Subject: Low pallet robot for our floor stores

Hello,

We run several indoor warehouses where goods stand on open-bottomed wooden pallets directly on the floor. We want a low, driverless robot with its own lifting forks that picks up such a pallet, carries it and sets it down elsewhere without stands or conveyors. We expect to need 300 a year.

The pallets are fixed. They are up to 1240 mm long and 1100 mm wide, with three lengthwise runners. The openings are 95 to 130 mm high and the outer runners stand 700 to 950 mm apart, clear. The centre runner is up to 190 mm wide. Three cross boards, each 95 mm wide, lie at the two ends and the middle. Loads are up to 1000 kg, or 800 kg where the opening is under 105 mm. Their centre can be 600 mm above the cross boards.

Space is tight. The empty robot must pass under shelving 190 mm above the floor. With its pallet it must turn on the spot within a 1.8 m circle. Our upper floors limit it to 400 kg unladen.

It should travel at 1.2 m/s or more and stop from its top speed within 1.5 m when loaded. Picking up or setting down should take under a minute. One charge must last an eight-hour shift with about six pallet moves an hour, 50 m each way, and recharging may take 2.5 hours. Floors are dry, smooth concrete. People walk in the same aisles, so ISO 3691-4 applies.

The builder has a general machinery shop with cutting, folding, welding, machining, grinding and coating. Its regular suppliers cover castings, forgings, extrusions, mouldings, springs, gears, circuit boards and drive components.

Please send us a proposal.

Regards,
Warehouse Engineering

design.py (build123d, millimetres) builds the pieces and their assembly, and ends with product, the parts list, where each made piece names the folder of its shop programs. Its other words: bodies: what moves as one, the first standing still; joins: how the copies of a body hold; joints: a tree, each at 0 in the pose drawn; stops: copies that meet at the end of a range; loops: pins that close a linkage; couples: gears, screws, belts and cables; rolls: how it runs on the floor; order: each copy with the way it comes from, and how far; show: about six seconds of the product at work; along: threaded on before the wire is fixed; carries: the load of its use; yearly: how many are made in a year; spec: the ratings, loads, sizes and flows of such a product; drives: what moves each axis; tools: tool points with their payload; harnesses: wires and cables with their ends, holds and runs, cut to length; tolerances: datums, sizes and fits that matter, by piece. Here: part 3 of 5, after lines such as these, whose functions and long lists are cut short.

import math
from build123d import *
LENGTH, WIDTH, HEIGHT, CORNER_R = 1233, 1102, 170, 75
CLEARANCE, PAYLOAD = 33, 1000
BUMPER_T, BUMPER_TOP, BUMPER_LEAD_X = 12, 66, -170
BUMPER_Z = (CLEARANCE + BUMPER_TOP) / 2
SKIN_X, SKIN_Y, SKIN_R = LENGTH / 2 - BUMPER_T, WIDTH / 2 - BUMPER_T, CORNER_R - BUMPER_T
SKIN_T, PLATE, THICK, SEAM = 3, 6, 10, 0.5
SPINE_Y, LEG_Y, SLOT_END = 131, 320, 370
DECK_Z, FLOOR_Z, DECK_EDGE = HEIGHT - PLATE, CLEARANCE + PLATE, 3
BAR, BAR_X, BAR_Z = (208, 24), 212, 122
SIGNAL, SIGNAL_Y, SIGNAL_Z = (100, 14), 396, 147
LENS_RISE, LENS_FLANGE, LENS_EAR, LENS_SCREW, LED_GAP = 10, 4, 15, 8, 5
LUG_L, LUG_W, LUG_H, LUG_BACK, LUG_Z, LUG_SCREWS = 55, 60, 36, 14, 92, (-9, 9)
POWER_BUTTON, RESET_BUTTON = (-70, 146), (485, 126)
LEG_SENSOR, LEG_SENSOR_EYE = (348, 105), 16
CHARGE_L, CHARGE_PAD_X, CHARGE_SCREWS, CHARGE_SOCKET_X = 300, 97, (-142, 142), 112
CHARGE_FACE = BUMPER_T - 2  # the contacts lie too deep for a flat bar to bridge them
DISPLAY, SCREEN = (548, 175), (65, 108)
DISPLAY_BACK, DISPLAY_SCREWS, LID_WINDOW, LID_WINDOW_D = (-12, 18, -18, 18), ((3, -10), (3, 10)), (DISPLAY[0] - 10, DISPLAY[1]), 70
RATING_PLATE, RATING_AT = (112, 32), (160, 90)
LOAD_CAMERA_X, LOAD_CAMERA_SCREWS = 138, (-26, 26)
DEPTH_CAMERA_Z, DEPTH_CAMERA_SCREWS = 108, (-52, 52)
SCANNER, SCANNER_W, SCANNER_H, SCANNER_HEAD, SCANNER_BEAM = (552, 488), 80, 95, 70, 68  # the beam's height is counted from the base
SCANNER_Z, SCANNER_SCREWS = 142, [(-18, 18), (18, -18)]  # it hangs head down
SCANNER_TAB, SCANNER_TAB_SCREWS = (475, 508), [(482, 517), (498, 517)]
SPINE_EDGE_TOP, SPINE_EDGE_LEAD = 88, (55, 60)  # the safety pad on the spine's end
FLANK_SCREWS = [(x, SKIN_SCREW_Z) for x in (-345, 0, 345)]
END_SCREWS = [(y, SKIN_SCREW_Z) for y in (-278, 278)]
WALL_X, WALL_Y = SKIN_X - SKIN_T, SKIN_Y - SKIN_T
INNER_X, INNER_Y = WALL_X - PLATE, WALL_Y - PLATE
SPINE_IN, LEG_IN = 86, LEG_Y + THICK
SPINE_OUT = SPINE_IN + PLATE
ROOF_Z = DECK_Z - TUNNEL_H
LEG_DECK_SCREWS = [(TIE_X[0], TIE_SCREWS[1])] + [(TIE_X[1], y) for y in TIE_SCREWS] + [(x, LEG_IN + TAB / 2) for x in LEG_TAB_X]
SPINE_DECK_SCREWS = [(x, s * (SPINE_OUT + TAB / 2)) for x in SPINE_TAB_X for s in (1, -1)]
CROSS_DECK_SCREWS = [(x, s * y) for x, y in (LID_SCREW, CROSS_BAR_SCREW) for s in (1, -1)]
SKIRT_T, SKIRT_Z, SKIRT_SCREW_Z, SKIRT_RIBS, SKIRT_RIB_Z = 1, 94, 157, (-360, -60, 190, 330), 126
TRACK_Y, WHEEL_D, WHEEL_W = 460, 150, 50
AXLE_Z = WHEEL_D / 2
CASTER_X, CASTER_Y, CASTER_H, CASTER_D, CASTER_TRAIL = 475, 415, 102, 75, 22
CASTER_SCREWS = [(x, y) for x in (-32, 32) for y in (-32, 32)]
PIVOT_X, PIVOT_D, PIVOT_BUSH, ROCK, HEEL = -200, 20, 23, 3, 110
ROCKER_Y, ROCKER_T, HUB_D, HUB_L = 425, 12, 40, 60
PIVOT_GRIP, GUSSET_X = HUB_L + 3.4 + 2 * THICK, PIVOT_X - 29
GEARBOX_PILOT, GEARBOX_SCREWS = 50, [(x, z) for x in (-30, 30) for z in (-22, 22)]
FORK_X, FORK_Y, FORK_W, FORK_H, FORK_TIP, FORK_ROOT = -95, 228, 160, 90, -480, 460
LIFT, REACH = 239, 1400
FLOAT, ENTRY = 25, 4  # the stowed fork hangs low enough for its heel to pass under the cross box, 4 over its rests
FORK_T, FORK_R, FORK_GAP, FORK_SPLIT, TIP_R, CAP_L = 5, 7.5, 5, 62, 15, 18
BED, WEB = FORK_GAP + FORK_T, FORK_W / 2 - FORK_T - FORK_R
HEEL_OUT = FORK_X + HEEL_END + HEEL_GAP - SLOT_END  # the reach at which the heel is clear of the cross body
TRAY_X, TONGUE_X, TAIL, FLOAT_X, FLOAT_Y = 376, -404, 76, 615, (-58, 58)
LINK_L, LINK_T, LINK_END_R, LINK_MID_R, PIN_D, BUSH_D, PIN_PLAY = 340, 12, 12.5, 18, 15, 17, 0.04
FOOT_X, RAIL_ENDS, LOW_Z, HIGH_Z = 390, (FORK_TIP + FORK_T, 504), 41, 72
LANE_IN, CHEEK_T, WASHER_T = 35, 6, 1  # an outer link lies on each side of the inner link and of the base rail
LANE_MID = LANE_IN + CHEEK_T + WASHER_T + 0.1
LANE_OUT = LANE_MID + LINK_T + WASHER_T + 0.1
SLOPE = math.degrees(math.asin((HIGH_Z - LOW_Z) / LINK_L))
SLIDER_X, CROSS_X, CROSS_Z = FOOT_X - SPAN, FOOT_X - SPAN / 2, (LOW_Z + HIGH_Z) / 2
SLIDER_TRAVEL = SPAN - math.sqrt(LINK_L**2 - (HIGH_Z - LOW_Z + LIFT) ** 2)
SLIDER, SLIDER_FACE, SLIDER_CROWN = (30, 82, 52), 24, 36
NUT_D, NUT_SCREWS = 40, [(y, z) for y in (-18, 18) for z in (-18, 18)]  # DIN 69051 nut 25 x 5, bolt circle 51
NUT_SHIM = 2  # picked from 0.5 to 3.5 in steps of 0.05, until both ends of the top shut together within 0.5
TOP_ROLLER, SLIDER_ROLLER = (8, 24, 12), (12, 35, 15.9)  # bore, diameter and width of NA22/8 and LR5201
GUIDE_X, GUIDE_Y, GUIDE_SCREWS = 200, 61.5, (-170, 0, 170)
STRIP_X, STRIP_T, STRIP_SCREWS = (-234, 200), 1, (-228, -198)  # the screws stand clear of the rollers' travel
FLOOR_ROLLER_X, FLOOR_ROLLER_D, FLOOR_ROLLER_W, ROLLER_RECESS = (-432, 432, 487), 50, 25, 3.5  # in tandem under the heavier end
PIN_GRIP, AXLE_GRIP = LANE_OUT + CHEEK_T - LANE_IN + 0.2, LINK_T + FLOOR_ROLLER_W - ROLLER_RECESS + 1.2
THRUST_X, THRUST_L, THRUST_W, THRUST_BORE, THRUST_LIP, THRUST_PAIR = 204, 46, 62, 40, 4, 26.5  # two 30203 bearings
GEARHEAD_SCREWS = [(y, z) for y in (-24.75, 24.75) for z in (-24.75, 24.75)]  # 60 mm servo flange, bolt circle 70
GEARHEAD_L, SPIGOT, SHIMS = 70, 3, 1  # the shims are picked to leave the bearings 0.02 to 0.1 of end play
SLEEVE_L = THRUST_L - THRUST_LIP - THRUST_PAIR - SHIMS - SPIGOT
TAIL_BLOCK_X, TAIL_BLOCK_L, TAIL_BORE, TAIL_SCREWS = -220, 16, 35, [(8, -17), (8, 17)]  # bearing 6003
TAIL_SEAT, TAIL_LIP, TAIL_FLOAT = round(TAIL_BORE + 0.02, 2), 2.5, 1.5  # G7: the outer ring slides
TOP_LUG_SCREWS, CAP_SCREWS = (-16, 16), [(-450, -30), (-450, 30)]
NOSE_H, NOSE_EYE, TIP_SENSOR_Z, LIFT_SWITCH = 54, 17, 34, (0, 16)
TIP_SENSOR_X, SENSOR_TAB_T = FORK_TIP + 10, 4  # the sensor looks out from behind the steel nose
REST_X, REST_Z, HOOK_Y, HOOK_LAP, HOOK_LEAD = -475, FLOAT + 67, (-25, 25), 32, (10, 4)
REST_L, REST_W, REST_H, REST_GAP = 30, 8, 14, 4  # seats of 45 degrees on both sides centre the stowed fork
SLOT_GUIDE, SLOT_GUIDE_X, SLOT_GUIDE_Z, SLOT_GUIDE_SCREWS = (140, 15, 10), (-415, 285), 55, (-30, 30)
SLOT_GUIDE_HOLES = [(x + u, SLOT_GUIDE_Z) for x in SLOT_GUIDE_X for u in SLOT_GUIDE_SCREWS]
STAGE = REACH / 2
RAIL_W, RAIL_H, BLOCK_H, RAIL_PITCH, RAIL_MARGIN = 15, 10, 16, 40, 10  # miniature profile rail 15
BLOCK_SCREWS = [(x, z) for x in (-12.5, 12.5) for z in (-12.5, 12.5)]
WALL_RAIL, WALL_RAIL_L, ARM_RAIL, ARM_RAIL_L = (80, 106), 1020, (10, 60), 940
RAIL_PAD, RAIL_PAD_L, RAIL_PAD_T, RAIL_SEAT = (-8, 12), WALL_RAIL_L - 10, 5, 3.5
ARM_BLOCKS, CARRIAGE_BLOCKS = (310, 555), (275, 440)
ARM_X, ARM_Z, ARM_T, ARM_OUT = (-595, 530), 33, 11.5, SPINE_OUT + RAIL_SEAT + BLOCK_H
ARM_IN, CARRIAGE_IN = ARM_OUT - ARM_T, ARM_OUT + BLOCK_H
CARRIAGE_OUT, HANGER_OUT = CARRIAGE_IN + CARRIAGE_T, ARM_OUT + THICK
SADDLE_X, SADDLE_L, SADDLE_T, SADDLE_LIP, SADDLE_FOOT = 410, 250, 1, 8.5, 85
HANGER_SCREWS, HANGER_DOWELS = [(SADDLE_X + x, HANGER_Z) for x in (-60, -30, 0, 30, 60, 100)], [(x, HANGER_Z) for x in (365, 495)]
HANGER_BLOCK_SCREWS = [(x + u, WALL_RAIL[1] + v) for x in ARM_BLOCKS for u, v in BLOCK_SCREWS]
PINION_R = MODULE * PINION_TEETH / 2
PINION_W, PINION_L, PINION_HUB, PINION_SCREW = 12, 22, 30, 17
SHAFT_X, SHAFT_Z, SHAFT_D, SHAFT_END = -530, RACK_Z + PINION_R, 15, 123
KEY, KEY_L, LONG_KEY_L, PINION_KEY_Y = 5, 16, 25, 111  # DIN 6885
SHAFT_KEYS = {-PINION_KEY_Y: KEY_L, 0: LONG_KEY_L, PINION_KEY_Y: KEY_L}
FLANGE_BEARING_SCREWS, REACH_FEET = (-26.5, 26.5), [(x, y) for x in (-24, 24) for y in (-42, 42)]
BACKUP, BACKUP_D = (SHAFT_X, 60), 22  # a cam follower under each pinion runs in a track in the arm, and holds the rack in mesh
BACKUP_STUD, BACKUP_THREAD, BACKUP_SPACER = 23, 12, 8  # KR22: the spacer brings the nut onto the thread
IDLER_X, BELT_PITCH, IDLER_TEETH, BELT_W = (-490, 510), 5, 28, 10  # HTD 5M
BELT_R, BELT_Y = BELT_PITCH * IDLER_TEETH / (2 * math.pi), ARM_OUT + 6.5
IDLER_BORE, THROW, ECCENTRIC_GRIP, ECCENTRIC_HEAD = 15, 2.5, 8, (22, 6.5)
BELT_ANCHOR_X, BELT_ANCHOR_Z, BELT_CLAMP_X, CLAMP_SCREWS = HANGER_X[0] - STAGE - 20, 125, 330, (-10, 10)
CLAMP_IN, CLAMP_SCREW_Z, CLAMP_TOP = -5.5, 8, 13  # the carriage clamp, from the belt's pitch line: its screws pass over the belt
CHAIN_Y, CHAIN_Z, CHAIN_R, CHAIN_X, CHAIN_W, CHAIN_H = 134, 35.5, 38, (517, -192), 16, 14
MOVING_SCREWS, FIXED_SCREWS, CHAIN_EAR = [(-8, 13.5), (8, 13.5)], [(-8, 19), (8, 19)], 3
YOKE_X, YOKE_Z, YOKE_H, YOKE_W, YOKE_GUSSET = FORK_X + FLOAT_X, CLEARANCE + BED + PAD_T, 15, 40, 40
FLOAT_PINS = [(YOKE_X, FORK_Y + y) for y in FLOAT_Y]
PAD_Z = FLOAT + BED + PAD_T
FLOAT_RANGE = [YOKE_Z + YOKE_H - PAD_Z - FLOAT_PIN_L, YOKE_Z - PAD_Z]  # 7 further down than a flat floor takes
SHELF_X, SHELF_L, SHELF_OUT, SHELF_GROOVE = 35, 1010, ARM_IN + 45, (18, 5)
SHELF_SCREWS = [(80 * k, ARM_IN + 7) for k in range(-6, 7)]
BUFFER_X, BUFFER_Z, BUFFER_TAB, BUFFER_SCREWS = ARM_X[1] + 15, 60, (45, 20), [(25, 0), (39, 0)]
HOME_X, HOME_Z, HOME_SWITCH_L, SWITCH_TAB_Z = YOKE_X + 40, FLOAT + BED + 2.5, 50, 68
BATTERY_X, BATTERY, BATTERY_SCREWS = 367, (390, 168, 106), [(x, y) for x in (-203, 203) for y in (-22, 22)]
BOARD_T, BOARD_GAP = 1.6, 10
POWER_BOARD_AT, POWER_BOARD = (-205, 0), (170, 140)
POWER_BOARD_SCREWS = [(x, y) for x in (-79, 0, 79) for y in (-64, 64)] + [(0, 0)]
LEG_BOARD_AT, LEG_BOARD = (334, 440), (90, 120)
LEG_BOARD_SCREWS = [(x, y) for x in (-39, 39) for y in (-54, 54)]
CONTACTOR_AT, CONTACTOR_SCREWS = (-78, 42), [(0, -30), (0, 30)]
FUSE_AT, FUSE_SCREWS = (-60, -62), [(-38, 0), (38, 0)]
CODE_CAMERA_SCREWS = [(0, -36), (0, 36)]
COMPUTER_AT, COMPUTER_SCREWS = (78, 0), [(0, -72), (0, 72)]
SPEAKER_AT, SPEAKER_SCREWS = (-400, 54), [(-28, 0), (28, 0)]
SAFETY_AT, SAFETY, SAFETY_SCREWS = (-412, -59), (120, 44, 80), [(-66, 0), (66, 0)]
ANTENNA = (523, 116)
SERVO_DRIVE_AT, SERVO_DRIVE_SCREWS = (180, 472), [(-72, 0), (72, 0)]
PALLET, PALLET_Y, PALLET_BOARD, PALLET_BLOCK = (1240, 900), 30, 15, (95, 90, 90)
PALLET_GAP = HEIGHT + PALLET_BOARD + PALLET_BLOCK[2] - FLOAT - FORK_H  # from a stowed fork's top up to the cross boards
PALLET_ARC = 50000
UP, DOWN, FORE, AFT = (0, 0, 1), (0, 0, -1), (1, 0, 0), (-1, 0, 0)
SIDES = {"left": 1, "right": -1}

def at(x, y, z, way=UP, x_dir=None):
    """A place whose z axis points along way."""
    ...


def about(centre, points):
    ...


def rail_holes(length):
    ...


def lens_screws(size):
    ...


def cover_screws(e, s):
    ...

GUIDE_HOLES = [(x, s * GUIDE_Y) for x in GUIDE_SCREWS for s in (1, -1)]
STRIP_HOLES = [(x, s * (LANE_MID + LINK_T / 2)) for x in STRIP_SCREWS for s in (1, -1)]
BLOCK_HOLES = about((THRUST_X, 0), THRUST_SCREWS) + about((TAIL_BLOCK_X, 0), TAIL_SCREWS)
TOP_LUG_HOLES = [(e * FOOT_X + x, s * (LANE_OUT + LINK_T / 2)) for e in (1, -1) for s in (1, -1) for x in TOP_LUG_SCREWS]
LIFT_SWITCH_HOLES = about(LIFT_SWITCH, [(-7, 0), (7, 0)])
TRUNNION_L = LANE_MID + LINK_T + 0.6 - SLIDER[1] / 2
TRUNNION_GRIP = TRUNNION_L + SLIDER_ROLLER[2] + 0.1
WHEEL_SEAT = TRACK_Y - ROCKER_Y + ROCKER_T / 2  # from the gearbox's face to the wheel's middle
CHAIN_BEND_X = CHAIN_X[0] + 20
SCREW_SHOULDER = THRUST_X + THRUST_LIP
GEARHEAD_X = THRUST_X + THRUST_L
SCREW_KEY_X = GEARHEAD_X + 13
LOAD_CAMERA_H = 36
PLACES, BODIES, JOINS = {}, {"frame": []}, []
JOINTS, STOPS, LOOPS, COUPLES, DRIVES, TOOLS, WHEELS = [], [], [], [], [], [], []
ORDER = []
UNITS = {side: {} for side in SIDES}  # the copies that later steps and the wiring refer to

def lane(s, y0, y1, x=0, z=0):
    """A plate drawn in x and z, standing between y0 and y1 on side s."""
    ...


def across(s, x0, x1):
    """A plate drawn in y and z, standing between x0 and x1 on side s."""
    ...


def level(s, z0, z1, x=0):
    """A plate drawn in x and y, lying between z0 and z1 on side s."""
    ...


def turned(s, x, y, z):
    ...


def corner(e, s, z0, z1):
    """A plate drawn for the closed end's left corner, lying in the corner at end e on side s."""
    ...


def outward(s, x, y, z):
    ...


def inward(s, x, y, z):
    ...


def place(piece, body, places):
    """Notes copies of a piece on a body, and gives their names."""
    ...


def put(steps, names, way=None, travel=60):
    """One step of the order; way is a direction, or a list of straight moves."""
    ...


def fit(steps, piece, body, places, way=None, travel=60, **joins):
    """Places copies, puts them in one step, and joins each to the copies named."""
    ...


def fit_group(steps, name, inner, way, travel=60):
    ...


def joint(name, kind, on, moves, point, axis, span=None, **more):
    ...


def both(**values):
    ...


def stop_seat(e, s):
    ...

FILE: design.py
def fit_caster(steps, name, body, x, y, way):
    here = [Pos(x, y, 0)]
    axle = (x - CASTER_TRAIL, y, CASTER_D / 2)
    wheels = place("Caster wheels", name + " wheels", [at(*axle, (0, 1, 0))])
    put(steps, place("Caster plate", body, here) + place("Caster fork", name, here) + wheels, way, 120)
    fit(steps, "Cap screw M8x20", body, [Pos(*p, CASTER_H + THICK) for p in about((x, y), CASTER_SCREWS)], UP, 90)
    joint(name, "hinge", body, name, (x, y, CASTER_H - 12), UP)
    joint(name + " wheels", "hinge", name, name + " wheels", axle, (0, 1, 0))
    WHEELS.append([name + " wheels", *wheels])


def fit_running_gear(side, s):
    rocker, wheel, steps = side + " rocker", side + " wheel", []
    out, back = (0, s, 0), (0, -s, 0)
    inner, outer = ROCKER_Y - ROCKER_T / 2, ROCKER_Y + ROCKER_T / 2
    plate = fit(steps, "Rocker plate", rocker, [lane(s, inner, outer)])
    hub = fit(steps, "Rocker hub", rocker, [outward(s, PIVOT_X, ROCKER_Y - HUB_L / 2, AXLE_Z)], out, weld=plate)
    fit(steps, "Caster pad", rocker, [Pos(-CASTER_X, s * CASTER_Y, CASTER_H)], DOWN, weld=plate)
    for e in (1, -1):
        fit(steps, "Rocker bush", rocker, [at(PIVOT_X, s * ROCKER_Y + e * HUB_L / 2, AXLE_Z, (0, e, 0))], (0, e, 0), 30, press=hub)
    face = [at(0, s * inner, AXLE_Z, out)]
    case, shaft = place("Wheel gearbox", rocker, face), place("Wheel shaft", wheel, face)
    motor = place("Wheel motor", rocker, face)
    put(steps, case + motor + shaft, back, 80)
    fit(steps, "Cap screw M8x25", rocker, [outward(s, x, outer, AXLE_Z + z) for x, z in GEARBOX_SCREWS], out)
    fit(steps, "Wheel key", wheel, [face[0] * at(8.5, 0, WHEEL_SEAT - 2, FORE, UP)], FORE)
    hub_centre = [at(0, s * TRACK_Y, AXLE_Z, out)]
    tyre = place("Wheel tyre", wheel, hub_centre)
    put(steps, place("Wheel centre", wheel, hub_centre) + tyre, out, 80)
    fit(steps, "Wheel washer", wheel, [outward(s, 0, TRACK_Y + 15, AXLE_Z)], out)
    fit(steps, "Cap screw M8x16", wheel, [outward(s, 0, TRACK_Y + 18, AXLE_Z)], out)
    fit_group(ORDER, rocker, steps, [(0, 0, 12), (0, 0, 200)])
    fit(ORDER, "Rocker pin", "frame", [outward(s, PIVOT_X, ROCKER_Y - PIVOT_GRIP / 2, AXLE_Z)], [(0, -s * 165, 0), (0, 0, 120)])
    fit(ORDER, "Circlip 20", "frame", [outward(s, PIVOT_X, ROCKER_Y + PIVOT_GRIP / 2 + 0.45, AXLE_Z)], [(0, s * 8, 0), (0, 0, 120)], snap=ORDER[-1]["put"])
    locks = [Pos(PIVOT_X, s * ROCKER_Y + e * (PIVOT_GRIP - THICK) / 2, AXLE_Z + (PIVOT_D - PIN_PLAY) / 2 + 12) for e in (1, -1)]
    fit(ORDER, "Set screw M5x12", "frame", locks, UP, 90)
    fit_caster(ORDER, side + " tip caster", rocker, -CASTER_X, s * CASTER_Y, DOWN)
    fit_caster(ORDER, side + " end caster", "frame", CASTER_X, s * CASTER_Y, DOWN)
    joint(rocker, "hinge", "frame", rocker, (PIVOT_X, s * ROCKER_Y, AXLE_Z), (0, 1, 0), [-ROCK, ROCK], holds_by="load")  # the foot of a 4 degree ramp takes 2.8
    STOPS.extend({"joint": rocker, "at": e * ROCK, "between": plate + UNITS[side]["sole"]} for e in (1, -1))
    joint(wheel, "hinge", rocker, wheel, (0, s * TRACK_Y, AXLE_Z), (0, 1, 0))
    DRIVES.append({"joint": wheel, "by": case + shaft, "rated": 34, "peak": 100, "speed": 1200, "brake": True})
    WHEELS.append([wheel, *tyre])
    UNITS[side].update(wheel_motor=motor)


def fit_rail(steps, piece, s, centre, y, length, screw, body, way):
    """Every hole takes a screw; the blocks slide on afterwards."""
    fit(steps, piece, body, [at(centre[0], s * y, centre[1], (0, s, 0))], way)
    fit(steps, screw, body, [outward(s, x, y + RAIL_H - 4.5, z) for x, z in about(centre, rail_holes(length))], [(0, s * 30, 0), (0, 0, -130)])


def fit_home_switch(side, s):
    """It sees the fork's tail only while the fork is in, closed and off the floor. A dead, loose or unplugged switch reads "out"."""
    def on_axis(z, way=UP):
        return [at(HOME_X, s * FORK_Y, z, way)]

    fit(ORDER, "Lead bush", "frame", on_axis(ROOF_Z, DOWN), [(0, 0, -9), (0, s * 40, 0), (0, 0, -110)], glue=UNITS[side]["roof"])
    UNITS[side]["home"] = fit(ORDER, "Home switch", "frame", on_axis(HOME_Z, DOWN), DOWN, 90)
    fit(ORDER, "Panel nut M12", "frame", on_axis(SWITCH_TAB_Z + PLATE), [(0, 0, 15), (0, s * 40, 0), (0, 0, -100)])
    fit(ORDER, "Panel nut M12", "frame", on_axis(SWITCH_TAB_Z, DOWN), DOWN)


def fit_reach(side, s):
    arm, carriage, steps, slide = side + " arm", side + " carriage", [], []
    out, middle = (0, s, 0), ARM_RAIL[1]
    fit_rail(ORDER, "Wall rail", s, WALL_RAIL, SPINE_OUT + RAIL_SEAT, WALL_RAIL_L, "Cap screw M3x14", "frame", [(0, s * 5, 0), (-60, 0, 0), (0, 0, -130)])
    for x in ARM_BLOCKS[::-1]:
        run = WALL_RAIL[0] - WALL_RAIL_L / 2 - 35 - x
        fit(ORDER, "Rail block", arm, [at(x, s * (SPINE_OUT + RAIL_SEAT), WALL_RAIL[1], out)], [(run, 0, 0), (0, 0, -130)])
    roller, seat = side + " back-up roller", [outward(s, BACKUP[0], SPINE_OUT, BACKUP[1])]
    put(ORDER, place("Backup stud", "frame", seat) + place("Backup roller", roller, seat), [(0, s * 30, 0), (0, 0, -60)])
    for piece, y in (("Backup spacer", SPINE_IN), ("Backup nut", SPINE_IN - BACKUP_SPACER)):
        fit(ORDER, piece, "frame", [inward(s, BACKUP[0], y, BACKUP[1])], [(0, -s * 22, 0), (0, 0, 130)])
    joint(roller, "hinge", "frame", roller, seat[0].position, (0, 1, 0))
    fit(ORDER, "Buffer tab", "frame", [lane(s, SPINE_OUT, SPINE_OUT + BUFFER_TAB[1], BUFFER_X, BUFFER_Z)], DOWN)
    fit(ORDER, "Cap screw M5x16", "frame", [inward(s, x, SPINE_IN, z) for x, z in about((BUFFER_X, BUFFER_Z), BUFFER_SCREWS)], [(0, -s * 22, 0), (0, 0, 130)])
    buffer = fit(ORDER, "Buffer", "frame", [at(BUFFER_X, s * (SPINE_OUT + BUFFER_TAB[1] / 2), BUFFER_Z, AFT)], [(-15, 0, 0), (0, 0, -60)])
    rack = fit(steps, side.title() + " reach arm", arm, [lane(s, ARM_IN, ARM_OUT)])
    fit_rail(steps, "Arm rail", s, ARM_RAIL, ARM_OUT, ARM_RAIL_L, "Cap screw M3x10", arm, out)
    for x in CARRIAGE_BLOCKS:
        fit(steps, "Rail block", carriage, [at(x, s * ARM_OUT, middle, out)], FORE, ARM_X[1] + 35 - x)
    idlers = []
    for end, x in zip((" tip idler", " root idler"), IDLER_X):
        idlers += fit(steps, "Idler", side + end, [outward(s, x, BELT_Y, middle)], out)
        seat = at(x, s * (ARM_OUT + ECCENTRIC_GRIP), middle, (0, -s, 0), DOWN)
        fit(steps, "Idler eccentric", arm, [seat], out)
        fit(steps, "Flush screw M6x20", arm, [seat * at(THROW, 0, -ECCENTRIC_HEAD[1], DOWN)], out)
        joint(side + end, "hinge", arm, side + end, (x, s * BELT_Y, middle), (0, 1, 0))
    belt = place("Belt", arm, [outward(s, sum(IDLER_X) / 2, BELT_Y, middle)])
    steps.append({"put": belt, "in_place": "wound"})
    anchor = fit(steps, "Frame clamp", "frame", [turned(s, BELT_ANCHOR_X, BELT_Y, middle + BELT_R)], out)
    clamp = fit(steps, "Carriage clamp", carriage, [turned(s, BELT_CLAMP_X, BELT_Y, middle - BELT_R)], out)
    hanger = fit(steps, "Arm hanger", arm, [lane(s, ARM_OUT, HANGER_OUT)], out)
    fit(steps, "Dowel 5x20", arm, [inward(s, x, HANGER_OUT, z) for x, z in HANGER_DOWELS], out, press=rack)
    fit(steps, "Chain saddle", arm, [turned(s, SADDLE_X, 0, 0)], out)
    fit(steps, "Button screw M5x20", arm, [outward(s, x, HANGER_OUT + SADDLE_T, z) for x, z in HANGER_SCREWS], out)
    plate = fit(slide, "Carriage plate", carriage, [lane(s, CARRIAGE_IN, CARRIAGE_OUT)])
    yoke = fit(slide, "Carriage yoke", carriage, [level(s, YOKE_Z, YOKE_Z + YOKE_H)], out, weld=plate)
    fit(slide, "Float bush", carriage, [Pos(x, s * y, YOKE_Z) for x, y in FLOAT_PINS], UP, press=yoke)
    fit_group(steps, carriage, slide, out)
    screws = [outward(s, x, CARRIAGE_OUT, z) for b in CARRIAGE_BLOCKS for x, z in about((b, middle), BLOCK_SCREWS)]
    fit(steps, "Cap screw M3x18", carriage, screws, out)
    fit(steps, "Cap screw M4x25", carriage, [outward(s, BELT_CLAMP_X + x, CARRIAGE_OUT, middle - BELT_R + CLAMP_SCREW_Z) for x in CLAMP_SCREWS], out)
    fit(steps, "Chain shelf", arm, [turned(s, SHELF_X, 0, ARM_Z - THICK)], DOWN)
    fit(steps, "Flush screw M5x20", arm, [at(SHELF_X + x, s * y, ARM_Z - THICK, DOWN) for x, y in SHELF_SCREWS], DOWN)
    fit_group(ORDER, arm, steps, [(0, s * 8, 0), (0, 0, -130)])
    fit(ORDER, "Cap screw M3x14", arm, [outward(s, x, HANGER_OUT, z) for x, z in HANGER_BLOCK_SCREWS], [(0, s * 375, 0), (0, 0, 100)])
    fit(ORDER, "Cap screw M4x14", "frame", [Pos(BELT_ANCHOR_X + x, s * BELT_Y, BELT_ANCHOR_Z + PLATE) for x in CLAMP_SCREWS], UP)
    brackets = []
    aside = [(0, s * 30, 0), (0, 0, -130)]
    for piece, body, x, z, face, screws, way in (("Chain bracket", carriage, CHAIN_X[0], CHAIN_Z, CARRIAGE_OUT, MOVING_SCREWS, [(45, 0, 0), (0, 0, -60)]),
                                                 ("Fixed chain bracket", "frame", CHAIN_X[1], CHAIN_Z + 2 * CHAIN_R, CHAIN_Y, FIXED_SCREWS, aside)):
        brackets += fit(ORDER, piece, body, [turned(s, x, CHAIN_Y, z)], way)
        fit(ORDER, "Flush screw M4x10", body, [outward(s, u, face + CHAIN_EAR, v) for u, v in about((x, z), screws)], aside)
    fit(ORDER, "Energy chain", "frame", [Pos(CHAIN_BEND_X, s * CHAIN_Y, CHAIN_Z + CHAIN_R)])
    ORDER[-1]["in_place"] = "threaded"
    fit(ORDER, "Slot guide", "frame", [turned(-s, x, -LEG_Y, SLOT_GUIDE_Z - SLOT_GUIDE[1] / 2) for x in SLOT_GUIDE_X], DOWN)
    fit(ORDER, "Flush screw M4x16", "frame", [inward(s, x, LEG_Y - SLOT_GUIDE[2], z) for x, z in SLOT_GUIDE_HOLES], [(0, -s * 30, 0), (0, 0, -60)])
    joint(arm, "slide", "frame", arm, (sum(ARM_BLOCKS) / 2, s * ARM_OUT, WALL_RAIL[1]), AFT, [0, STAGE])
    # The carriage runs on the arm's rail; its travel is counted from the frame
    joint(side + " reach", "slide", "frame", carriage, (BELT_CLAMP_X, s * CARRIAGE_IN, middle), AFT, [0, REACH], after=both(lift=ENTRY))
    STOPS.extend([{"joint": arm, "at": 0, "between": rack + buffer}, {"joint": arm, "at": STAGE, "between": hanger + anchor}])
    UNITS[side].update(rack=rack, belt=belt, idlers=idlers, clamp=clamp, yoke=yoke, brackets=brackets)


def fit_reach_drive():
    body, steps, centre = "cross shaft", [], [Pos(SHAFT_X, 0, SHAFT_Z)]

    def key(y):
        fit(steps, f"Key 5x5x{SHAFT_KEYS[y]}", body, [at(SHAFT_X, y, SHAFT_Z - SHAFT_D / 2 + 3, DOWN, (0, 1, 0))], DOWN, 20)

    fit(steps, "Cross shaft", body, [at(SHAFT_X, 0, SHAFT_Z, DOWN, (0, 1, 0))])
    key(0)
    case, output = place("Reach gearbox", "frame", centre), place("Reach output", body, [at(SHAFT_X, 0, SHAFT_Z, (0, 1, 0), DOWN)])
    put(steps, case + place("Reach motor", "frame", centre) + output, (0, 1, 0), 180)
    joint(body, "hinge", "frame", body, (SHAFT_X, 0, SHAFT_Z), (0, 1, 0))
    for s in (1, -1):
        seat = [inward(s, SHAFT_X, SPINE_IN, SHAFT_Z)]
        put(steps, place("Flange bearing", "frame", seat) + place("Flange bearing ring", body, [inward(s, SHAFT_X, SPINE_IN - 0.5, SHAFT_Z)]), (0, s, 0))
        fit(steps, "Set screw M4x4", body, [Pos(SHAFT_X, s * (SPINE_IN - 17.5), SHAFT_Z + SHAFT_D / 2 + 4)], UP, 30)
        key(s * PINION_KEY_Y)
    fit_group(ORDER, "reach drive", steps, UP, 150)
    fit(ORDER, "Cap screw M6x12", "frame", [Pos(*p, FLOOR_Z + 6) for p in about((SHAFT_X, 0), REACH_FEET)], UP, 150)
    for side, s in SIDES.items():
        unit = UNITS[side]
        fit(ORDER, "Cap screw M6x20", "frame", [outward(s, SHAFT_X + x, SPINE_OUT, SHAFT_Z) for x in FLANGE_BEARING_SCREWS], [(0, s * 60, 0), (0, 0, 80)])
        fit(ORDER, "Nut M6", "frame", [inward(s, SHAFT_X + x, SPINE_IN - 6.5, SHAFT_Z) for x in FLANGE_BEARING_SCREWS], [(0, -s * 20, 0), (0, 0, 80)])
        seat = at(SHAFT_X, s * ARM_IN, SHAFT_Z, (0, s, 0), DOWN)
        pinion = fit(ORDER, "Pinion", body, [seat], [(0, s * 40, 0), (0, 0, 90)])
        fit(ORDER, "Set screw M5x8", body, [seat * at(-SHAFT_D / 2 - 8, 0, PINION_SCREW, AFT)], UP, 60)
        # The belt's upper run is fast to the frame and its lower run to the carriage, which so goes twice as far as the arm.
        arm, reach, belt = side + " arm", side + " reach", unit["belt"][0]
        COUPLES.append({"follows": side + " root idler", "drive": side + " tip idler", "between": unit["idlers"][::-1], "belt": belt})
        if s > 0:
            COUPLES.append({"follows": arm, "drive": reach, "ratio": STAGE / REACH, "between": unit["idlers"][:1] + unit["clamp"], "belt": belt})
            COUPLES.append({"follows": body, "drive": arm, "ratio": math.degrees(1 / PINION_R), "between": pinion + unit["rack"]})
        else:
            COUPLES.append({"follows": arm, "drive": body, "ratio": math.radians(PINION_R), "between": unit["rack"] + pinion})
            COUPLES.append({"follows": reach, "drive": arm, "ratio": REACH / STAGE, "between": unit["clamp"] + unit["idlers"][:1], "belt": belt})
    # One motor turns the cross shaft with 40 N m and moves both forks; it is listed at the left reach
    DRIVES.append({"joint": "left reach", "by": case + output, "rated": 1000, "peak": 1500, "speed": 300, "brake": True})


def fit_pin(steps, fork, body, t, x, z, plate, y=LANE_IN, piece="Link pin", d=PIN_D):
    """A pin, pressed into a plate toward side t of a fork, and its circlip on the far side."""
    seat = fork * outward(t, x, y, z)
    fit_circlip(steps, body, t, seat, PIN_GRIP, fit(steps, piece, body, [seat], [(0, -t * 35, 0), (0, 0, 90)], press=plate), d)


def fit_circlip(steps, body, t, seat, grip, pin, d=PIN_D):
    fit(steps, f"Circlip {d}", body, [seat * Pos(0, 0, grip + 0.05) * Rot(0, 0, 180)], [(0, t * 10, 0), (0, 0, 90)], snap=pin)

def fit_scissor(steps, fork, side, end, e, t, slider):
    """One cross, toward end e of the fork on its side t. The pins that take the thrust, at the foot and the middle, are in double shear."""
    name = f"{side} {end} scissor {'A' if t > 0 else 'B'}"
    inner, outer, top, carrier = name + " inner", name + " outer", side + " top", f"{side} {end} slider"
    cross, out, back = [], (0, t, 0), (0, -t, 0)
    low, mid, high, head = (e * SLIDER_X, LOW_Z), (e * CROSS_X, CROSS_Z), (e * FOOT_X, HIGH_Z), (e * SLIDER_X, HIGH_Z)

    def lying(y, thickness, angle):
        return [fork * lane(t, y, y + thickness, *mid) * Rot(0, 0, angle if e > 0 else 180 - angle)]

    def rings(centre, *starts):
        return [fork * outward(t, centre[0], y, centre[1]) for y in starts]

    def point(x, z):
        return list((fork * Pos(x, t * (LANE_MID + LINK_T / 2), z)).position)

    seat = rings(low, SLIDER[1] / 2)
    trunnion = fit(steps, "Trunnion", carrier, seat, out, press=slider)
    first = fit(cross, "Inner link", inner, lying(LANE_MID, LINK_T, SLOPE))
    fit(cross, "Trunnion bush", inner, [fork * inward(t, low[0], LANE_MID, low[1])], back, 20, press=first)
    fit(cross, "Link bush", inner, rings(mid, LANE_MID + LINK_T) + rings(high, LANE_MID + LINK_T), out, 20, press=first)
    fit(cross, "Link washer", outer, rings(mid, LANE_IN + CHEEK_T), back, 20)
    cheek = fit(cross, "Outer link", outer, lying(LANE_IN, CHEEK_T, 180 - SLOPE), back, 20)
    for piece, y in (("Track washer", LANE_IN + CHEEK_T), ("Track roller", LANE_MID), ("Track washer", LANE_OUT - WASHER_T)):
        fit(cross, piece, outer, rings(head, y), out, 20)
    fit(cross, "Outer link", outer, lying(LANE_OUT, CHEEK_T, 180 - SLOPE), out, 20)
    fit_pin(cross, fork, outer, t, *mid, cheek)
    fit_pin(cross, fork, outer, t, *head, cheek, piece="Roller pin", d=TOP_ROLLER[0])
    lug = fit(cross, "Top lug", top, [fork * lane(t, LANE_OUT, LANE_OUT + LINK_T, *high)], out, 20)
    fit_pin(cross, fork, top, -t, *high, lug, -LANE_OUT - LINK_T)
    fit_group(steps, name, cross, out, 50)
    fit(steps, "Slider roller", carrier, rings(low, SLIDER[1] / 2 + TRUNNION_L), out, 30)
    fit_circlip(steps, carrier, t, seat[0], TRUNNION_GRIP, trunnion, SLIDER_ROLLER[0])
    joint(outer, "hinge", side + " base", outer, point(e * FOOT_X, LOW_Z), (0, 1, 0))
    joint(inner, "hinge", carrier, inner, point(*low), (0, 1, 0))
    LOOPS.append({"between": [inner, outer], "at": point(*mid), "axis": [0, 1, 0]})
    LOOPS.append({"between": [inner, top], "at": point(*high), "axis": [0, 1, 0]})
    UNITS[side]["foot", e, t] = outer, cheek


def build_lift(fork, side):
    base, screw, steps = side + " base", side + " lift screw", []

    def axial(x, y=0, z=0, e=1):
        return fork * at(x, y, LOW_Z + z, (e, 0, 0), (0, e, 0))

    ends, flange = {"root": 1, "tip": -1}, SLIDER_X - SLIDER[0] / 2 - NUT_SHIM
    spindle = place("Ball screw", screw, [fork * Pos(0, 0, LOW_Z)])
    nuts = {end: place("Ball nut", f"{side} {end} slider", [axial(e * flange, e=e)]) for end, e in ends.items()}
    put(steps, spindle + nuts["root"] + nuts["tip"])
    sliders = {}
    for end, e in ends.items():
        body = f"{side} {end} slider"
        sliders[end] = fit(steps, "Lift slider", body, [axial(e * SLIDER_X, e=e)], (e, 0, 0), 260)
        for t in (1, -1):
            fit(steps, "Nut shim", body, [axial(e * flange, e=e) * Rot(0, 0, 90 - 90 * e * t)], (0, t, 0), 40)
            screws = [axial(e * (flange - 10), y, z, -e) for y, z in NUT_SCREWS if y * t > 0]
            fit(steps, "Cap screw M6x22", body, screws, [(-e * 23, 0, 0), (0, t * 40, 0)])
        joint(body, "slide", base, body, axial(e * SLIDER_X).position, (e, 0, 0), [0, round(SLIDER_TRAVEL, 2)])
    thrust = []
    fit(thrust, "Thrust block", base, [axial(THRUST_X)])
    seat = [axial(SCREW_SHOULDER)]
    put(thrust, place("Thrust cups", base, seat) + place("Thrust cones", screw, seat), FORE)
    fit(thrust, "Thrust sleeve", base, [axial(SCREW_SHOULDER + THRUST_PAIR)], FORE)
    fit(thrust, "Thrust shims", base, [axial(SCREW_SHOULDER + THRUST_PAIR + SLEEVE_L)], FORE)
    fit_group(steps, side + " thrust bearing", thrust, FORE, 90)
    fit(steps, "Shaft nut", screw, [axial(SCREW_SHOULDER + THRUST_PAIR)], FORE)
    seat = [axial(TAIL_BLOCK_X + TAIL_LIP + TAIL_FLOAT)]
    rings = put(steps, place("Tail bearing outer", base, seat) + place("Tail bearing inner", screw, seat), AFT)
    JOINS.append([rings[1], *spindle, "press"])
    fit(steps, "Tail block", base, [axial(TAIL_BLOCK_X)], AFT)
    fit(steps, "Key 5x5x25", screw, [fork * Pos(SCREW_KEY_X, 0, LOW_Z + 4)], UP)
    for end, e in ends.items():
        for t in (1, -1):
            fit_scissor(steps, fork, side, end, e, t, sliders[end])
    joint(screw, "hinge", base, screw, axial(SCREW_SHOULDER).position, AFT)
    COUPLES.append({"follows": screw, "drive": side + " root slider", "ratio": 72, "between": spindle + nuts["root"], "unit": True})
    return steps


def fit_lift_drive(steps, fork, side):
    base, face = side + " base", [fork * Pos(GEARHEAD_X, 0, LOW_Z)]
    case, motor, output = place("Lift gearhead", base, face), place("Lift motor", base, face), place("Lift output", side + " lift screw", face)
    put(steps, case + motor + output, [(40, 0, 0), (0, 0, 100)])
    fit(steps, "Cap screw M5x80", base, [face[0] * at(GEARHEAD_L, y, z, FORE) for y, z in GEARHEAD_SCREWS], [(245, 0, 0), (0, 0, 100)])
    # The rated 45 N m at the screw lift 5.3 kN at a fork height of 95, 6.6 kN at 105 and 10 kN at 130; the drive limits the peak to 70 N m.
    # Force and speed change with height: the force is given at 105, and the speed is the mean at 4000 rpm
    DRIVES.append({"joint": side + " lift", "by": case + output, "rated": 6600, "peak": 10000, "speed": 24, "brake": True})
    UNITS[side].update(lift_motor=motor)


def fit_fork(side, s):
    fork = Pos(FORK_X, s * FORK_Y, FLOAT)
    base, top, steps, lid = side + " base", side + " top", [], []
    tray = fit(steps, "Fork base", base, [fork])
    rails = fit(steps, "Base rail", base, [fork * lane(t, LANE_MID, LANE_MID + LINK_T) for t in (1, -1)], UP, weld=tray)
    fit(steps, "Sensor tab", base, [fork * at(TIP_SENSOR_X, 0, TIP_SENSOR_Z, FORE)], UP, weld=rails)
    fit(steps, "Fork nose", base, [fork * at(FORK_TIP, 0, TIP_SENSOR_Z, FORE, UP)], AFT, 120, weld=tray + rails)
    pad = fit(steps, "Tail pad", base, [fork * Pos(FLOAT_X, 0, BED)], UP, weld=tray)
    for t, rail in zip((1, -1), rails):
        bushes = [fork * inward(t, e * FOOT_X, LANE_MID, LOW_Z) for e in (1, -1)]
        fit(steps, "Link bush", base, bushes, [(0, -t * 20, 0), (0, 0, 60)], press=[rail])
    fit(steps, "Guide bar", base, [fork * Pos(0, t * GUIDE_Y, BED) for t in (1, -1)], UP)
    fit(steps, "Flush screw M5x12", base, [fork * at(x, y, FORK_GAP, DOWN) for x, y in GUIDE_HOLES], DOWN, 20)
    switch = fit(steps, "Lift switch", base, [fork * Pos(*LIFT_SWITCH, BED)], UP)
    fit(steps, "Cap screw M3x10", base, [fork * Pos(x, y, BED + 6) for x, y in LIFT_SWITCH_HOLES], UP)
    fit_group(steps, side + " lift", build_lift(fork, side), UP, 100)
    fit(steps, "Flush screw M6x16", base, [fork * at(x, y, FORK_GAP, DOWN) for x, y in BLOCK_HOLES], DOWN, 25)
    for t in (1, -1):
        for e in (1, -1):
            fit(steps, "Link washer", base, [fork * outward(t, e * FOOT_X, LANE_OUT - WASHER_T, LOW_Z)], [(e * 40, 0, 0), (0, 0, 90)])
            link_body, cheek = UNITS[side]["foot", e, t]
            fit_pin(steps, fork, link_body, t, e * FOOT_X, LOW_Z, cheek)
        for k, x in enumerate(FLOOR_ROLLER_X, 1):
            roller, pair = f"{side} roller {'A' if t > 0 else 'B'}{k}", []
            if x > 0:
                seat = fork * outward(t, x, LANE_MID, FLOOR_ROLLER_D / 2)
                axle = fit(steps, "Roller axle", base, [seat], [(0, -t * 45, 0), (0, 0, 90)], press=[rails[t < 0]])
                fit(steps, "Floor roller", roller, [seat * Pos(0, 0, LINK_T + 0.9)], (0, t, 0))
            else:  # within the nose it runs inside the rail
                seat = fork * outward(t, x, LANE_MID + LINK_T + 0.1 - AXLE_GRIP, FLOOR_ROLLER_D / 2)
                axle = fit(pair, "Tip axle", base, [seat])
                fit(pair, "Floor roller", roller, [seat * at(0, 0, AXLE_GRIP - LINK_T - 1, DOWN)], (0, t, 0))
                fit_group(steps, roller, pair, [(0, -t * 18, 0), (0, 0, 90)])
            fit_circlip(steps, base, t, seat, AXLE_GRIP, axle)
            joint(roller, "hinge", base, roller, seat.position, (0, 1, 0))
    fit_lift_drive(steps, fork, side)
    sensor = fit(steps, "Tip sensor", base, [fork * at(TIP_SENSOR_X, 0, TIP_SENSOR_Z, AFT)], AFT)
    nut = fit(steps, "Panel nut M12", base, [fork * at(TIP_SENSOR_X + SENSOR_TAB_T, 0, TIP_SENSOR_Z, FORE)], [(25, 0, 0), (0, 0, 90)])
    cover = fit(lid, "Fork top", top, [fork])
    fit(lid, "Heel plate", top, [fork * Pos(0, 0, FORK_H - 2 * FORK_T)], DOWN, weld=cover)
    for t in (1, -1):
        fit(lid, "Rest block", top, [Pos(0, s * FORK_Y) * turned(t, REST_X, FORK_W / 2, REST_Z - REST_GAP)], (0, t, 0), weld=cover)
    under = FORK_H - FORK_T - STRIP_T
    fit(lid, "Wear strip", top, [fork * Pos(0, t * (LANE_MID + LINK_T / 2), under) for t in (1, -1)], DOWN, glue=cover)
    fit(lid, "Flush screw M4x8", top, [fork * Pos(x, y, FORK_H) for x, y in STRIP_HOLES], UP)
    fit(lid, "Thin nut M4", top, [fork * at(x, y, under, DOWN) for x, y in STRIP_HOLES], DOWN)
    fit(lid, "Fork cap", top, [fork], AFT)
    fit(lid, "Flush screw M5x16", top, [fork * Pos(x, y, FORK_H) for x, y in CAP_SCREWS], UP)
    fit_group(steps, top, lid, UP)
    fit(steps, "Flush screw M5x16", top, [fork * Pos(x, y, FORK_H) for x, y in TOP_LUG_HOLES], UP)
    fit_group(ORDER, side + " fork", steps, AFT, 1200)
    pins = fit(ORDER, "Float pin", base, [Pos(x, s * y, PAD_Z) for x, y in FLOAT_PINS], UP, 150)
    # Stowed, the top lies on its two hooks and two rests, and the base hangs from it by the braked scissors; else it follows the floor.
    # The heel rises and sinks past the cross body only with the fork run out. The controller sees to that by the absolute encoders,
    # and holds the lift's current to what the empty fork needs while the heel is under the box.
    clear = {"left reach": HEEL_OUT}
    joint(side + " float", "slide", side + " carriage", base, (YOKE_X, s * FORK_Y, YOKE_Z), UP, FLOAT_RANGE,
          after={**clear, side + " lift": -FLOAT_RANGE[0]}, holds_by=cover + UNITS[side]["hooks"][:1])
    STOPS.append({"joint": side + " float", "at": FLOAT_RANGE[1], "between": pad + UNITS[side]["yoke"]})
    STOPS.append({"joint": side + " float", "at": FLOAT_RANGE[0], "between": pins[:1] + UNITS[side]["yoke"]})
    # The top has no slide of its own: the scissors guide it straight up
    joint(side + " lift", "slide", base, top, (FORK_X, s * FORK_Y, FLOAT + FORK_H), UP, [0, LIFT], after=clear)
    STOPS.append({"joint": side + " lift", "at": 0, "between": cover + tray})
    TOOLS.append({"on": cover[0], "at": [FORK_X, s * FORK_Y, FLOAT + FORK_H], "payload_kg": PAYLOAD / 2})
    UNITS[side].update(lift_switch=switch, tip_sensor=sensor, sensor_nut=nut, tray=tray, cover=cover)


def screw_down(piece, centre, z, screws, screw="Cap screw M4x10"):
    """A unit on a flange 4 thick."""
    names = fit(ORDER, piece, "frame", [Pos(*centre, z)], UP, 150)
    fit(ORDER, screw, "frame", [Pos(*p, z + 4) for p in about(centre, screws)], UP, 150)
    return names


def fit_board(piece, seat, screws, way=UP):
    fit(ORDER, "Spacer 10", "frame", [seat * Pos(x, y, 0) for x, y in screws], way, 150)
    names = fit(ORDER, piece, "frame", [seat * Pos(0, 0, BOARD_GAP)], way, 150)
    fit(ORDER, "Cap screw M3x16", "frame", [seat * Pos(x, y, BOARD_GAP + BOARD_T) for x, y in screws], way, 150)
    return names


def fit_light(kind, size, seat, way):
    """A lens and its LED board, screwed to a wall from inside."""
    steps = []
    fit(steps, kind + " lens", "frame", [seat])
    fit(steps, "Spacer 5", "frame", [seat * Pos(x, y, -LENS_FLANGE - LED_GAP) for x, y in lens_screws(size)], way, 20)
    if size == BAR:  # a post behind the plug
        fit(steps, "Spacer 5", "frame", [seat * Pos(0, -11.5, -LENS_FLANGE - LED_GAP)], way, 20, glue=steps[0]["put"])
    back = -LENS_FLANGE - LED_GAP - BOARD_T
    names = fit(steps, kind + " board", "frame", [seat * Pos(0, 0, back)], way, 20)
    path = [tuple(20 * v for v in way), (0, 0, 80)]
    fit_group(ORDER, "light of " + names[0], steps, path)
    fit(ORDER, "Cap screw M3x16", "frame", [seat * at(x, y, back, DOWN) for x, y in lens_screws(size)], path)
    return names


def fit_spine_electrics():
    screw_down("Battery", (BATTERY_X, 0), FLOOR_Z, BATTERY_SCREWS, "Cap screw M6x10")
    screw_down("Contactor", CONTACTOR_AT, FLOOR_Z, CONTACTOR_SCREWS)
    screw_down("Main fuse", FUSE_AT, FLOOR_Z, FUSE_SCREWS)
    screw_down("Code camera", (0, 0), FLOOR_Z, CODE_CAMERA_SCREWS)
    screw_down("Computer", COMPUTER_AT, FLOOR_Z, COMPUTER_SCREWS)
    screw_down("Speaker", SPEAKER_AT, FLOOR_Z, SPEAKER_SCREWS)
    screw_down("Safety controller", SAFETY_AT, FLOOR_Z, SAFETY_SCREWS)
    screw_down("Load camera", (LOAD_CAMERA_X, 0), HEIGHT - 2 - LOAD_CAMERA_H, [(-4, y) for y in LOAD_CAMERA_SCREWS])
    fit(ORDER, "Display", "frame", [Pos(*DISPLAY, ROOF_Z + PLATE)], UP)
    fit(ORDER, "Button screw M4x12", "frame", [at(x, y, ROOF_Z, DOWN) for x, y in about(DISPLAY, DISPLAY_SCREWS)], DOWN, 120)
    fit(ORDER, "Lead bush", "frame", [at(PLATE - SKIN_X, *SPINE_EDGE_LEAD, FORE)], [(15, 0, 0), (0, 0, 140)], glue=["Spine end-1"])
    fit_board("Power board", Pos(*POWER_BOARD_AT, FLOOR_Z), POWER_BOARD_SCREWS)
    fit(ORDER, "Depth camera", "frame", [at(PLATE - SKIN_X, 0, DEPTH_CAMERA_Z, FORE)], UP, 90)
    fit(ORDER, "Button screw M4x12", "frame", [at(-SKIN_X, y, DEPTH_CAMERA_Z, AFT) for y in DEPTH_CAMERA_SCREWS], AFT)


def fit_leg_electrics(side, s):
    unit = UNITS[side]
    unit["drive"] = screw_down("Servo drive", (SERVO_DRIVE_AT[0], s * SERVO_DRIVE_AT[1]), FLOOR_Z, SERVO_DRIVE_SCREWS)
    unit["board"] = fit_board("Leg board", Pos(LEG_BOARD_AT[0], s * LEG_BOARD_AT[1], FLOOR_Z), LEG_BOARD_SCREWS, [(0, 0, 90), (104, 0, 0), (0, 0, 60)])
    unit["bars"] = [fit_light("Bar", BAR, outward(s, e * BAR_X, INNER_Y, BAR_Z), (0, -s, 0))[0] for e in (1, -1)]
    unit["signal"] = fit_light("Signal", SIGNAL, at(-INNER_X, s * SIGNAL_Y, SIGNAL_Z, AFT, (0, -1, 0)), FORE)
    unit["stops"] = []
    for e, end in ((1, "end"), (-1, "tip")):
        seat, name = [stop_seat(e, s)], f"{side} {end} stop button"
        unit["stops"] += put(ORDER, place("Stop button body", "frame", seat) + place("Stop button head", name, seat), (0, s, 0), 70)[:1]
        fit(ORDER, "Panel nut M16", "frame", [seat[0] * at(0, 0, -2, DOWN)], [(0, -s * 28, 0), (0, 0, 90)])
        joint(name, "slide", "frame", name, seat[0].position, (0, -s, 0), [0, 4])
    unit["sensor"] = fit(ORDER, "Tip sensor", "frame", [at(-WALL_X, s * LEG_SENSOR[0], LEG_SENSOR[1], AFT)], AFT)
    fit(ORDER, "Panel nut M12", "frame", [at(-INNER_X, s * LEG_SENSOR[0], LEG_SENSOR[1], FORE)], [(22, 0, 0), (0, 0, 90)])
    fit(ORDER, "Lead bush", "frame", [inward(s, BUMPER_LEAD_X, INNER_Y, BUMPER_Z + 2)], [(0, -s * 22, 0), (0, 0, 140)], glue=unit["flank"])
    unit["scanners"], unit["scanner_plates"] = [], []
    for e in (1, -1):
        steps, top = [], SCANNER_Z + PLATE
        seat = at(e * SCANNER[0], s * SCANNER[1], SCANNER_Z, DOWN, (0, s, 0) if e == s else (e, 0, 0))
        unit["scanners"] += fit(steps, "Scanner", "frame", [seat])
        unit["scanner_plates"] += fit(steps, "Scanner plate", "frame", [corner(e, s, SCANNER_Z, top)], UP)
        fit(steps, "Cap screw M5x12", "frame", [Pos(e * x, s * y, top) for x, y in about(SCANNER, SCANNER_SCREWS)], UP)
        fit_group(ORDER, "mounted " + unit["scanners"][-1], steps, UP, 150)
        fit(ORDER, "Cap screw M5x12", "frame", [Pos(e * x, s * y, top) for x, y in SCANNER_TAB_SCREWS], UP)


def fit_skins():
    def skin(piece, seat, screws, way):
        names = fit(ORDER, piece, "frame", [seat], way, 40)
        fit(ORDER, "Panel screw M3x8", "frame", [seat * Pos(x, z, SKIN_T) for x, z in screws], way, 20)
        return names

    end = skin("End panel", across(1, WALL_X, SKIN_X), END_SCREWS, FORE)
    for side, s in SIDES.items():
        out = (0, s, 0)
        skin("Flank panel", outward(s, 0, WALL_Y, 0), FLANK_SCREWS, out)
        for e, kind in ((1, " corner cover"), (-1, " tip cover")):
            fit(ORDER, side.title() + kind, "frame", [Pos()], [(e * 2.5, 0, 0), (e * 2, s * 8, 0), (e * 40, s * 40, 0)])
            for screw, way in zip(cover_screws(e, s), (out, (e, 0, 0))):
                fit(ORDER, "Cover screw M3x8", "frame", [screw], way, 20)
    fit(ORDER, "Long bumper", "frame", [Pos()], DOWN, 60, glue=["End wall-1", "Side wall-1", "Side wall-2", "Leg sill-1"])
    fit(ORDER, "Short bumper", "frame", [Pos()], DOWN, 60, glue=["Side wall-2", "Leg sill-2"])
    fit(ORDER, "Spine bumper", "frame", [at(-SKIN_X, 0, 0, FORE)], AFT, glue=["Spine end-1"])
    seat = outward(-1, 0, SKIN_Y, BUMPER_Z)
    contacts = place("Charge pad", "frame", [seat * Pos(e * CHARGE_PAD_X, 0, CHARGE_FACE) for e in (1, -1)])
    contacts += place("Pilot contact", "frame", [seat * Pos(e * 20, 0, CHARGE_FACE) for e in (1, -1)])
    put(ORDER, place("Charge block", "frame", [seat]) + contacts, (0, -1, 0))
    JOINS.extend([contact, "Charge block-1", "glue"] for contact in contacts)  # potted in their insulator
    fit(ORDER, "Button screw M4x12", "frame", [seat * Pos(x, 0, 4) for x in CHARGE_SCREWS], (0, -1, 0))
    fit(ORDER, "Rating plate", "frame", [at(SKIN_X, *RATING_AT, FORE)], FORE, glue=end)
    fit(ORDER, "Tow lug", "frame", [Pos(SKIN_X, 0, LUG_Z)], FORE)
    fit(ORDER, "Cap screw M8x20", "frame", [at(INNER_X, y, LUG_Z, AFT) for y in LUG_SCREWS], [(-22, 0, 0), (0, 0, 100)])
    fit(ORDER, "Power button", "frame", [at(SKIN_X, *POWER_BUTTON, FORE)], FORE)
    fit(ORDER, "Panel nut M19", "frame", [at(INNER_X, *POWER_BUTTON, AFT)], [(-16, 0, 0), (0, 0, 60)])
    fit(ORDER, "Reset button", "frame", [outward(-1, RESET_BUTTON[0], SKIN_Y, RESET_BUTTON[1])], (0, -1, 0))
    fit(ORDER, "Panel nut M12", "frame", [inward(-1, RESET_BUTTON[0], INNER_Y, RESET_BUTTON[1])], [(0, 26, 0), (0, 0, 60)])


def fit_antenna(side, s):
    seat = inward(s, ANTENNA[0], WALL_Y, ANTENNA[1])
    UNITS[side]["antenna"] = fit(ORDER, "Antenna", "frame", [seat], [(0, -s * 10, 0), (0, 0, 90)], glue=[side.title() + " corner cover-1"])


def fit_deck():
    for side, s in SIDES.items():
        fit(ORDER, side.title() + " skirt", "frame", [Pos()], [(0, s * 0.5, 0), (0, 0, 80)])
        fit(ORDER, "Cover screw M3x8", "frame", [outward(s, x, SPINE_Y, SKIRT_SCREW_Z) for x in (*SKIRT_RIBS, REST_X)], [(0, s * 15, 0), (0, 0, 30)])
    for piece in ("Left deck", "Right deck", "Cross deck", "Spine deck"):
        fit(ORDER, piece, "frame", [Pos(0, 0, DECK_Z)], UP)
    screws = [(x, s * y) for x, y in LEG_DECK_SCREWS for s in (1, -1)] + CROSS_DECK_SCREWS + SPINE_DECK_SCREWS
    fit(ORDER, "Deck screw M5x12", "frame", [Pos(x, y, HEIGHT) for x, y in screws], UP)
    fit(ORDER, "Pallet", "pallet", [Pos(0, PALLET_Y, HEIGHT)], UP)
    joint("pallet", "turn-slide", "left top", "pallet", (0, PALLET_ARC, HEIGHT), UP, {"slide": [-PALLET_GAP, 300], "turn": [0, 5]},
          loose=True, after={"left lift": PALLET_GAP})


# ---------------------------------------------------------------- Wiring
# Rails:
#   VBUS  51.2 V, 38 A   battery > 50 A fuse > contactor > power board; the lifts work only while the wheels stand
#   VCHG  58.4 V, 20 A   charging contacts > ideal diode > 25 A fuse > the pack's charge port, which wakes a flat or switched-off pack
#   VAUX  51.2 V, 2.7 A  the pack's fused auxiliary outlet > two step-down converters of 24 V, 5 A on the power board; 3.4 A from a flat pack
#   +24V   24 V, 1.7 A   first converter, 2.5 A fuse > safety controller, scanners, home switches, contactor, leg boards, lights
#   +24VC  24 V, 1.2 A   first converter, 2 A fuse > computer, and through it the cameras and the display
#   +24VW  24 V, 1.2 A   second converter, 2 A fuse > the wheel drives' logic and their brakes of 0.5 A
#   +24VS  24 V, 1.2 A   second converter, 2 A fuse > the three servos' logic, their brakes of 0.3 A, and the forks' sensors
# In all five drives logic, brake, STO and CAN are isolated from the bus, and return by the signal plug's own GND.
# The power button latches and closes the pack's enable loop. Open, the pack shuts both outlets and the whole robot is dead.
# Loads:
#   wheel motors, brakes, encoders    a servo drive in each leg: 18 A rated, 53 A in the motor at peak, 25 A at most from the bus (25 A fuse, trunk)
#   lift and reach servos             built-in drives with brake output: 14 and 9 A rated (15 A fuses); fork looms through the chains, reach loom
#   fork tip sensors, lift switches   the lift servo's inputs; fork sensor looms
#   stop buttons, bumpers, scanners,
#   reset, home switches, speeds      the safety controller; the looms, trunks and boards only pass them on
#   lights, leg tip sensors, pilots   the leg boards; leg looms
#   cameras, display, speaker, aerials  the computer; their own leads
# Stop circuit, PL d: the safety controller pulses two channels through the four stop buttons, watches the bumpers' 8k2 ends, and
# talks to each leg's scanners on a safe link, over which it picks their fields by wheel speed and by whether the forks are home:
# travel fields and speed need both channels of both home switches on.
# On a trip the drives brake on a ramp while it watches the speeds, then it takes STO1 and STO2 from all five and their brakes
# close (SS1). After a stop button it also opens the contactor, and reads its mirror contact. The drives' logic stays alive.

HARNESSES = []
FREE_LENGTHS = {
    "Left home lead": [105],
    "Left trunk": [115, 155, 98, 185, 145, 99, 335, 150, 130, 160, 90, 105, 130, 270, 180, 150],
    "Left drive signals": [120],
    "Left motor lead": [120],
    "Left brake lead": [130],
    "Left encoder lead": [180],
    "Left bumper lead": [60],
    "Left leg loom": [140, 145, 145, 115, 145, 85, 115, 80, 175, 140, 135, 130, 140, 130, 185],
    "Left end loom": [90, 130, 120],
    "Left fork loom": [115, 155, 160, 868, 164, 178],
    "Left fork sensors": [130, 150, 150, 143, 33, 132, 135, 145, 80],
    "Right home lead": [105],
    "Right trunk": [115, 155, 98, 185, 145, 99, 330, 165, 130, 160, 90, 105, 130, 270, 135, 195, 135, 95, 165, 205],
    "Right drive signals": [110],
    "Right motor lead": [120],
    "Right brake lead": [130],
    "Right encoder lead": [180],
    "Right bumper lead": [60],
    "Right leg loom": [170, 145, 145, 115, 145, 85, 115, 80, 175, 140, 135, 130, 140, 130, 185],
    "Pilot lead": [90, 145],
    "Right end loom": [165, 130, 170, 245],
    "Right fork loom": [115, 155, 160, 868, 164, 178],
    "Right fork sensors": [130, 150, 150, 143, 65, 132, 135, 145, 80],
    "Battery lead": [92, 101, 225],
    "Fuse link": [93],
    "Bus link": [96],
    "Charge lead": [125, 145, 175],
    "Battery signals": [160, 140, 90],
    "Contactor coil": [50],
    "Computer lead": [180, 150],
    "Safety loom": [105],
    "Reach lead": [80],
    "Reach signals": [90],
    "Home signals": [125],
    "Spine bumper lead": [90, 135, 150],
    "Code camera lead": [105],
    "Load camera lead": [85],
    "Depth camera lead": [100, 135, 140, 130, 105, 115],
    "Speaker lead": [100, 145, 145, 90],
}


def tie(on, seat, normal, along, stand=8, clear=8):
    """A bonded tie mount, and the hold that it gives a bundle."""
    mount = fit(ORDER, "Tie mount", "frame", [at(*seat, normal, along)], [tuple(clear * v for v in normal), (0, 0, 140)], glue=on)
    return {"tie": mount[0], "at": [p + stand * n for p, n in zip(seat, normal)], "along": along}


def ties(mount, *stations):
    return {hold: mount(x) for hold, x in zip("abcdefg", stations)}


def socket(on, by, point, out, row=None):
    return {"on": on, "by": by, "at": list(point), "out": out, **({"row": row} if row else {})}


def header(ref, on="Power board-1"):
    return {"board": on, "ref": ref, "keyed": "label " + ref}


def harness(name, ends, holds, runs, wires=(), cables=(), **more):
    """Runs list their ends, holds and guide points; each stretch takes the harness's next free length."""
    lengths, laid = iter(FREE_LENGTHS.get(name, [])), []
    for run in runs:
        run = run if isinstance(run, dict) else {"via": run}
        via = [item for stop in run["via"][:-1] for item in ([stop, next(lengths, 0)] if isinstance(stop, str) else [stop])]
        laid.append({**run, "via": via + run["via"][-1:]})
    HARNESSES.append({"name": name, "after": "Grommet-2", "ends": ends, "holds": holds, "runs": laid, "wires": list(wires), "cables": list(cables), **more})


COLOURS = {"+24V": "red", "+24VC": "red", "+24VW": "red", "+24VS": "red", "GND": "black", "VREACH": "red",
           "VAUX": "orange", "VCHG": "orange", "VPACK": "orange", "CANH": "yellow", "CANL": "green", "STO1": "blue", "STO2": "violet"}


def leads(a, b, nets, size, amps, first=1):
    """Wires from pin first onward of a, to pin 1 onward of b."""
    return [[net, f"{a}.{first + k}", f"{b}.{k + 1}", f"{size} {COLOURS.get(net, 'white')}", amps] for k, net in enumerate(nets)]


def cable(kind, d, a, b, nets, amps=0.1):
    cores = [[net, str(pin), str(pin), COLOURS.get(net, "white"), amps] for pin, net in enumerate(nets, 1)]
    return {"kind": kind, "d": d, "from": a, "to": b, "cores": cores}


DRIVE_SIGNALS = ["CANH", "CANL", "STO1", "STO2"]
SERVO_SIGNALS = ["+24VS", "GND", *DRIVE_SIGNALS]

WHEEL_SIGNALS = ["+24VW", "GND", *DRIVE_SIGNALS, "SPEEDA", "SPEEDB"]
COMPUTER_SIGNALS = ["+24VC", "GND", "CANH", "CANL"]
HOME_CHANNELS = {"left": ["HOME1_L", "HOME2_L"], "right": ["HOME1_R", "HOME2_R"]}
HOME_SIGNALS = HOME_CHANNELS["left"] + HOME_CHANNELS["right"]
SCANNER_SIGNALS = ["+24V", "GND", "LINKA", "LINKB"]
PACK_SIGNALS = ["VAUX", "GND", "CANH", "CANL", "ENABLE1", "ENABLE2"]
CONTACTOR_SIGNALS = ["COIL", "GND", "+24V", "MIRROR"]
BUTTON_SIGNALS = ["ENABLE1", "ENABLE2", "+24V", "LAMP"]
SHARED_SIGNALS, LEG_SIGNALS = ["GND", "+24V", *DRIVE_SIGNALS, "RESET"], ["EDGE", "LINKA", "LINKB", "SPEEDA", "SPEEDB"]
TRUNK_SIGNALS = {"leg": SHARED_SIGNALS + LEG_SIGNALS + ["S1IN", "S1OUT", "S2IN", "S2OUT", "+24VW", "GND"],
                 "left": SHARED_SIGNALS + [net + "_L" for net in LEG_SIGNALS] + ["TEST1", "S1MID", "TEST2", "S2MID", "+24VW", "GND"],
                 "right": SHARED_SIGNALS + [net + "_R" for net in LEG_SIGNALS] + ["S1MID", "STOP1", "S2MID", "STOP2", "+24VW", "GND"]}
SAFETY_SIGNALS = SHARED_SIGNALS + [net + side for side in ("_L", "_R") for net in LEG_SIGNALS] + ["TEST1", "STOP1", "TEST2", "STOP2", "EDGE_S", "COIL", "MIRROR"]
COMPUTER_TOP = FLOOR_Z + 36


def wall_tie(s, x, z, stand=8):
    return tie(UNITS["left" if s > 0 else "right"]["wall"], (x, s * SPINE_IN, z), (0, -s, 0), FORE, stand)


def port(by, x, y):
    return socket("Computer-1", by, (COMPUTER_AT[0] + x, y, COMPUTER_TOP), UP, (0, 1, 0))


def usb(unit, computer):
    return {"kind": "USB cable", "d": 3.5, "from": unit, "to": computer, "amps": 0.5}
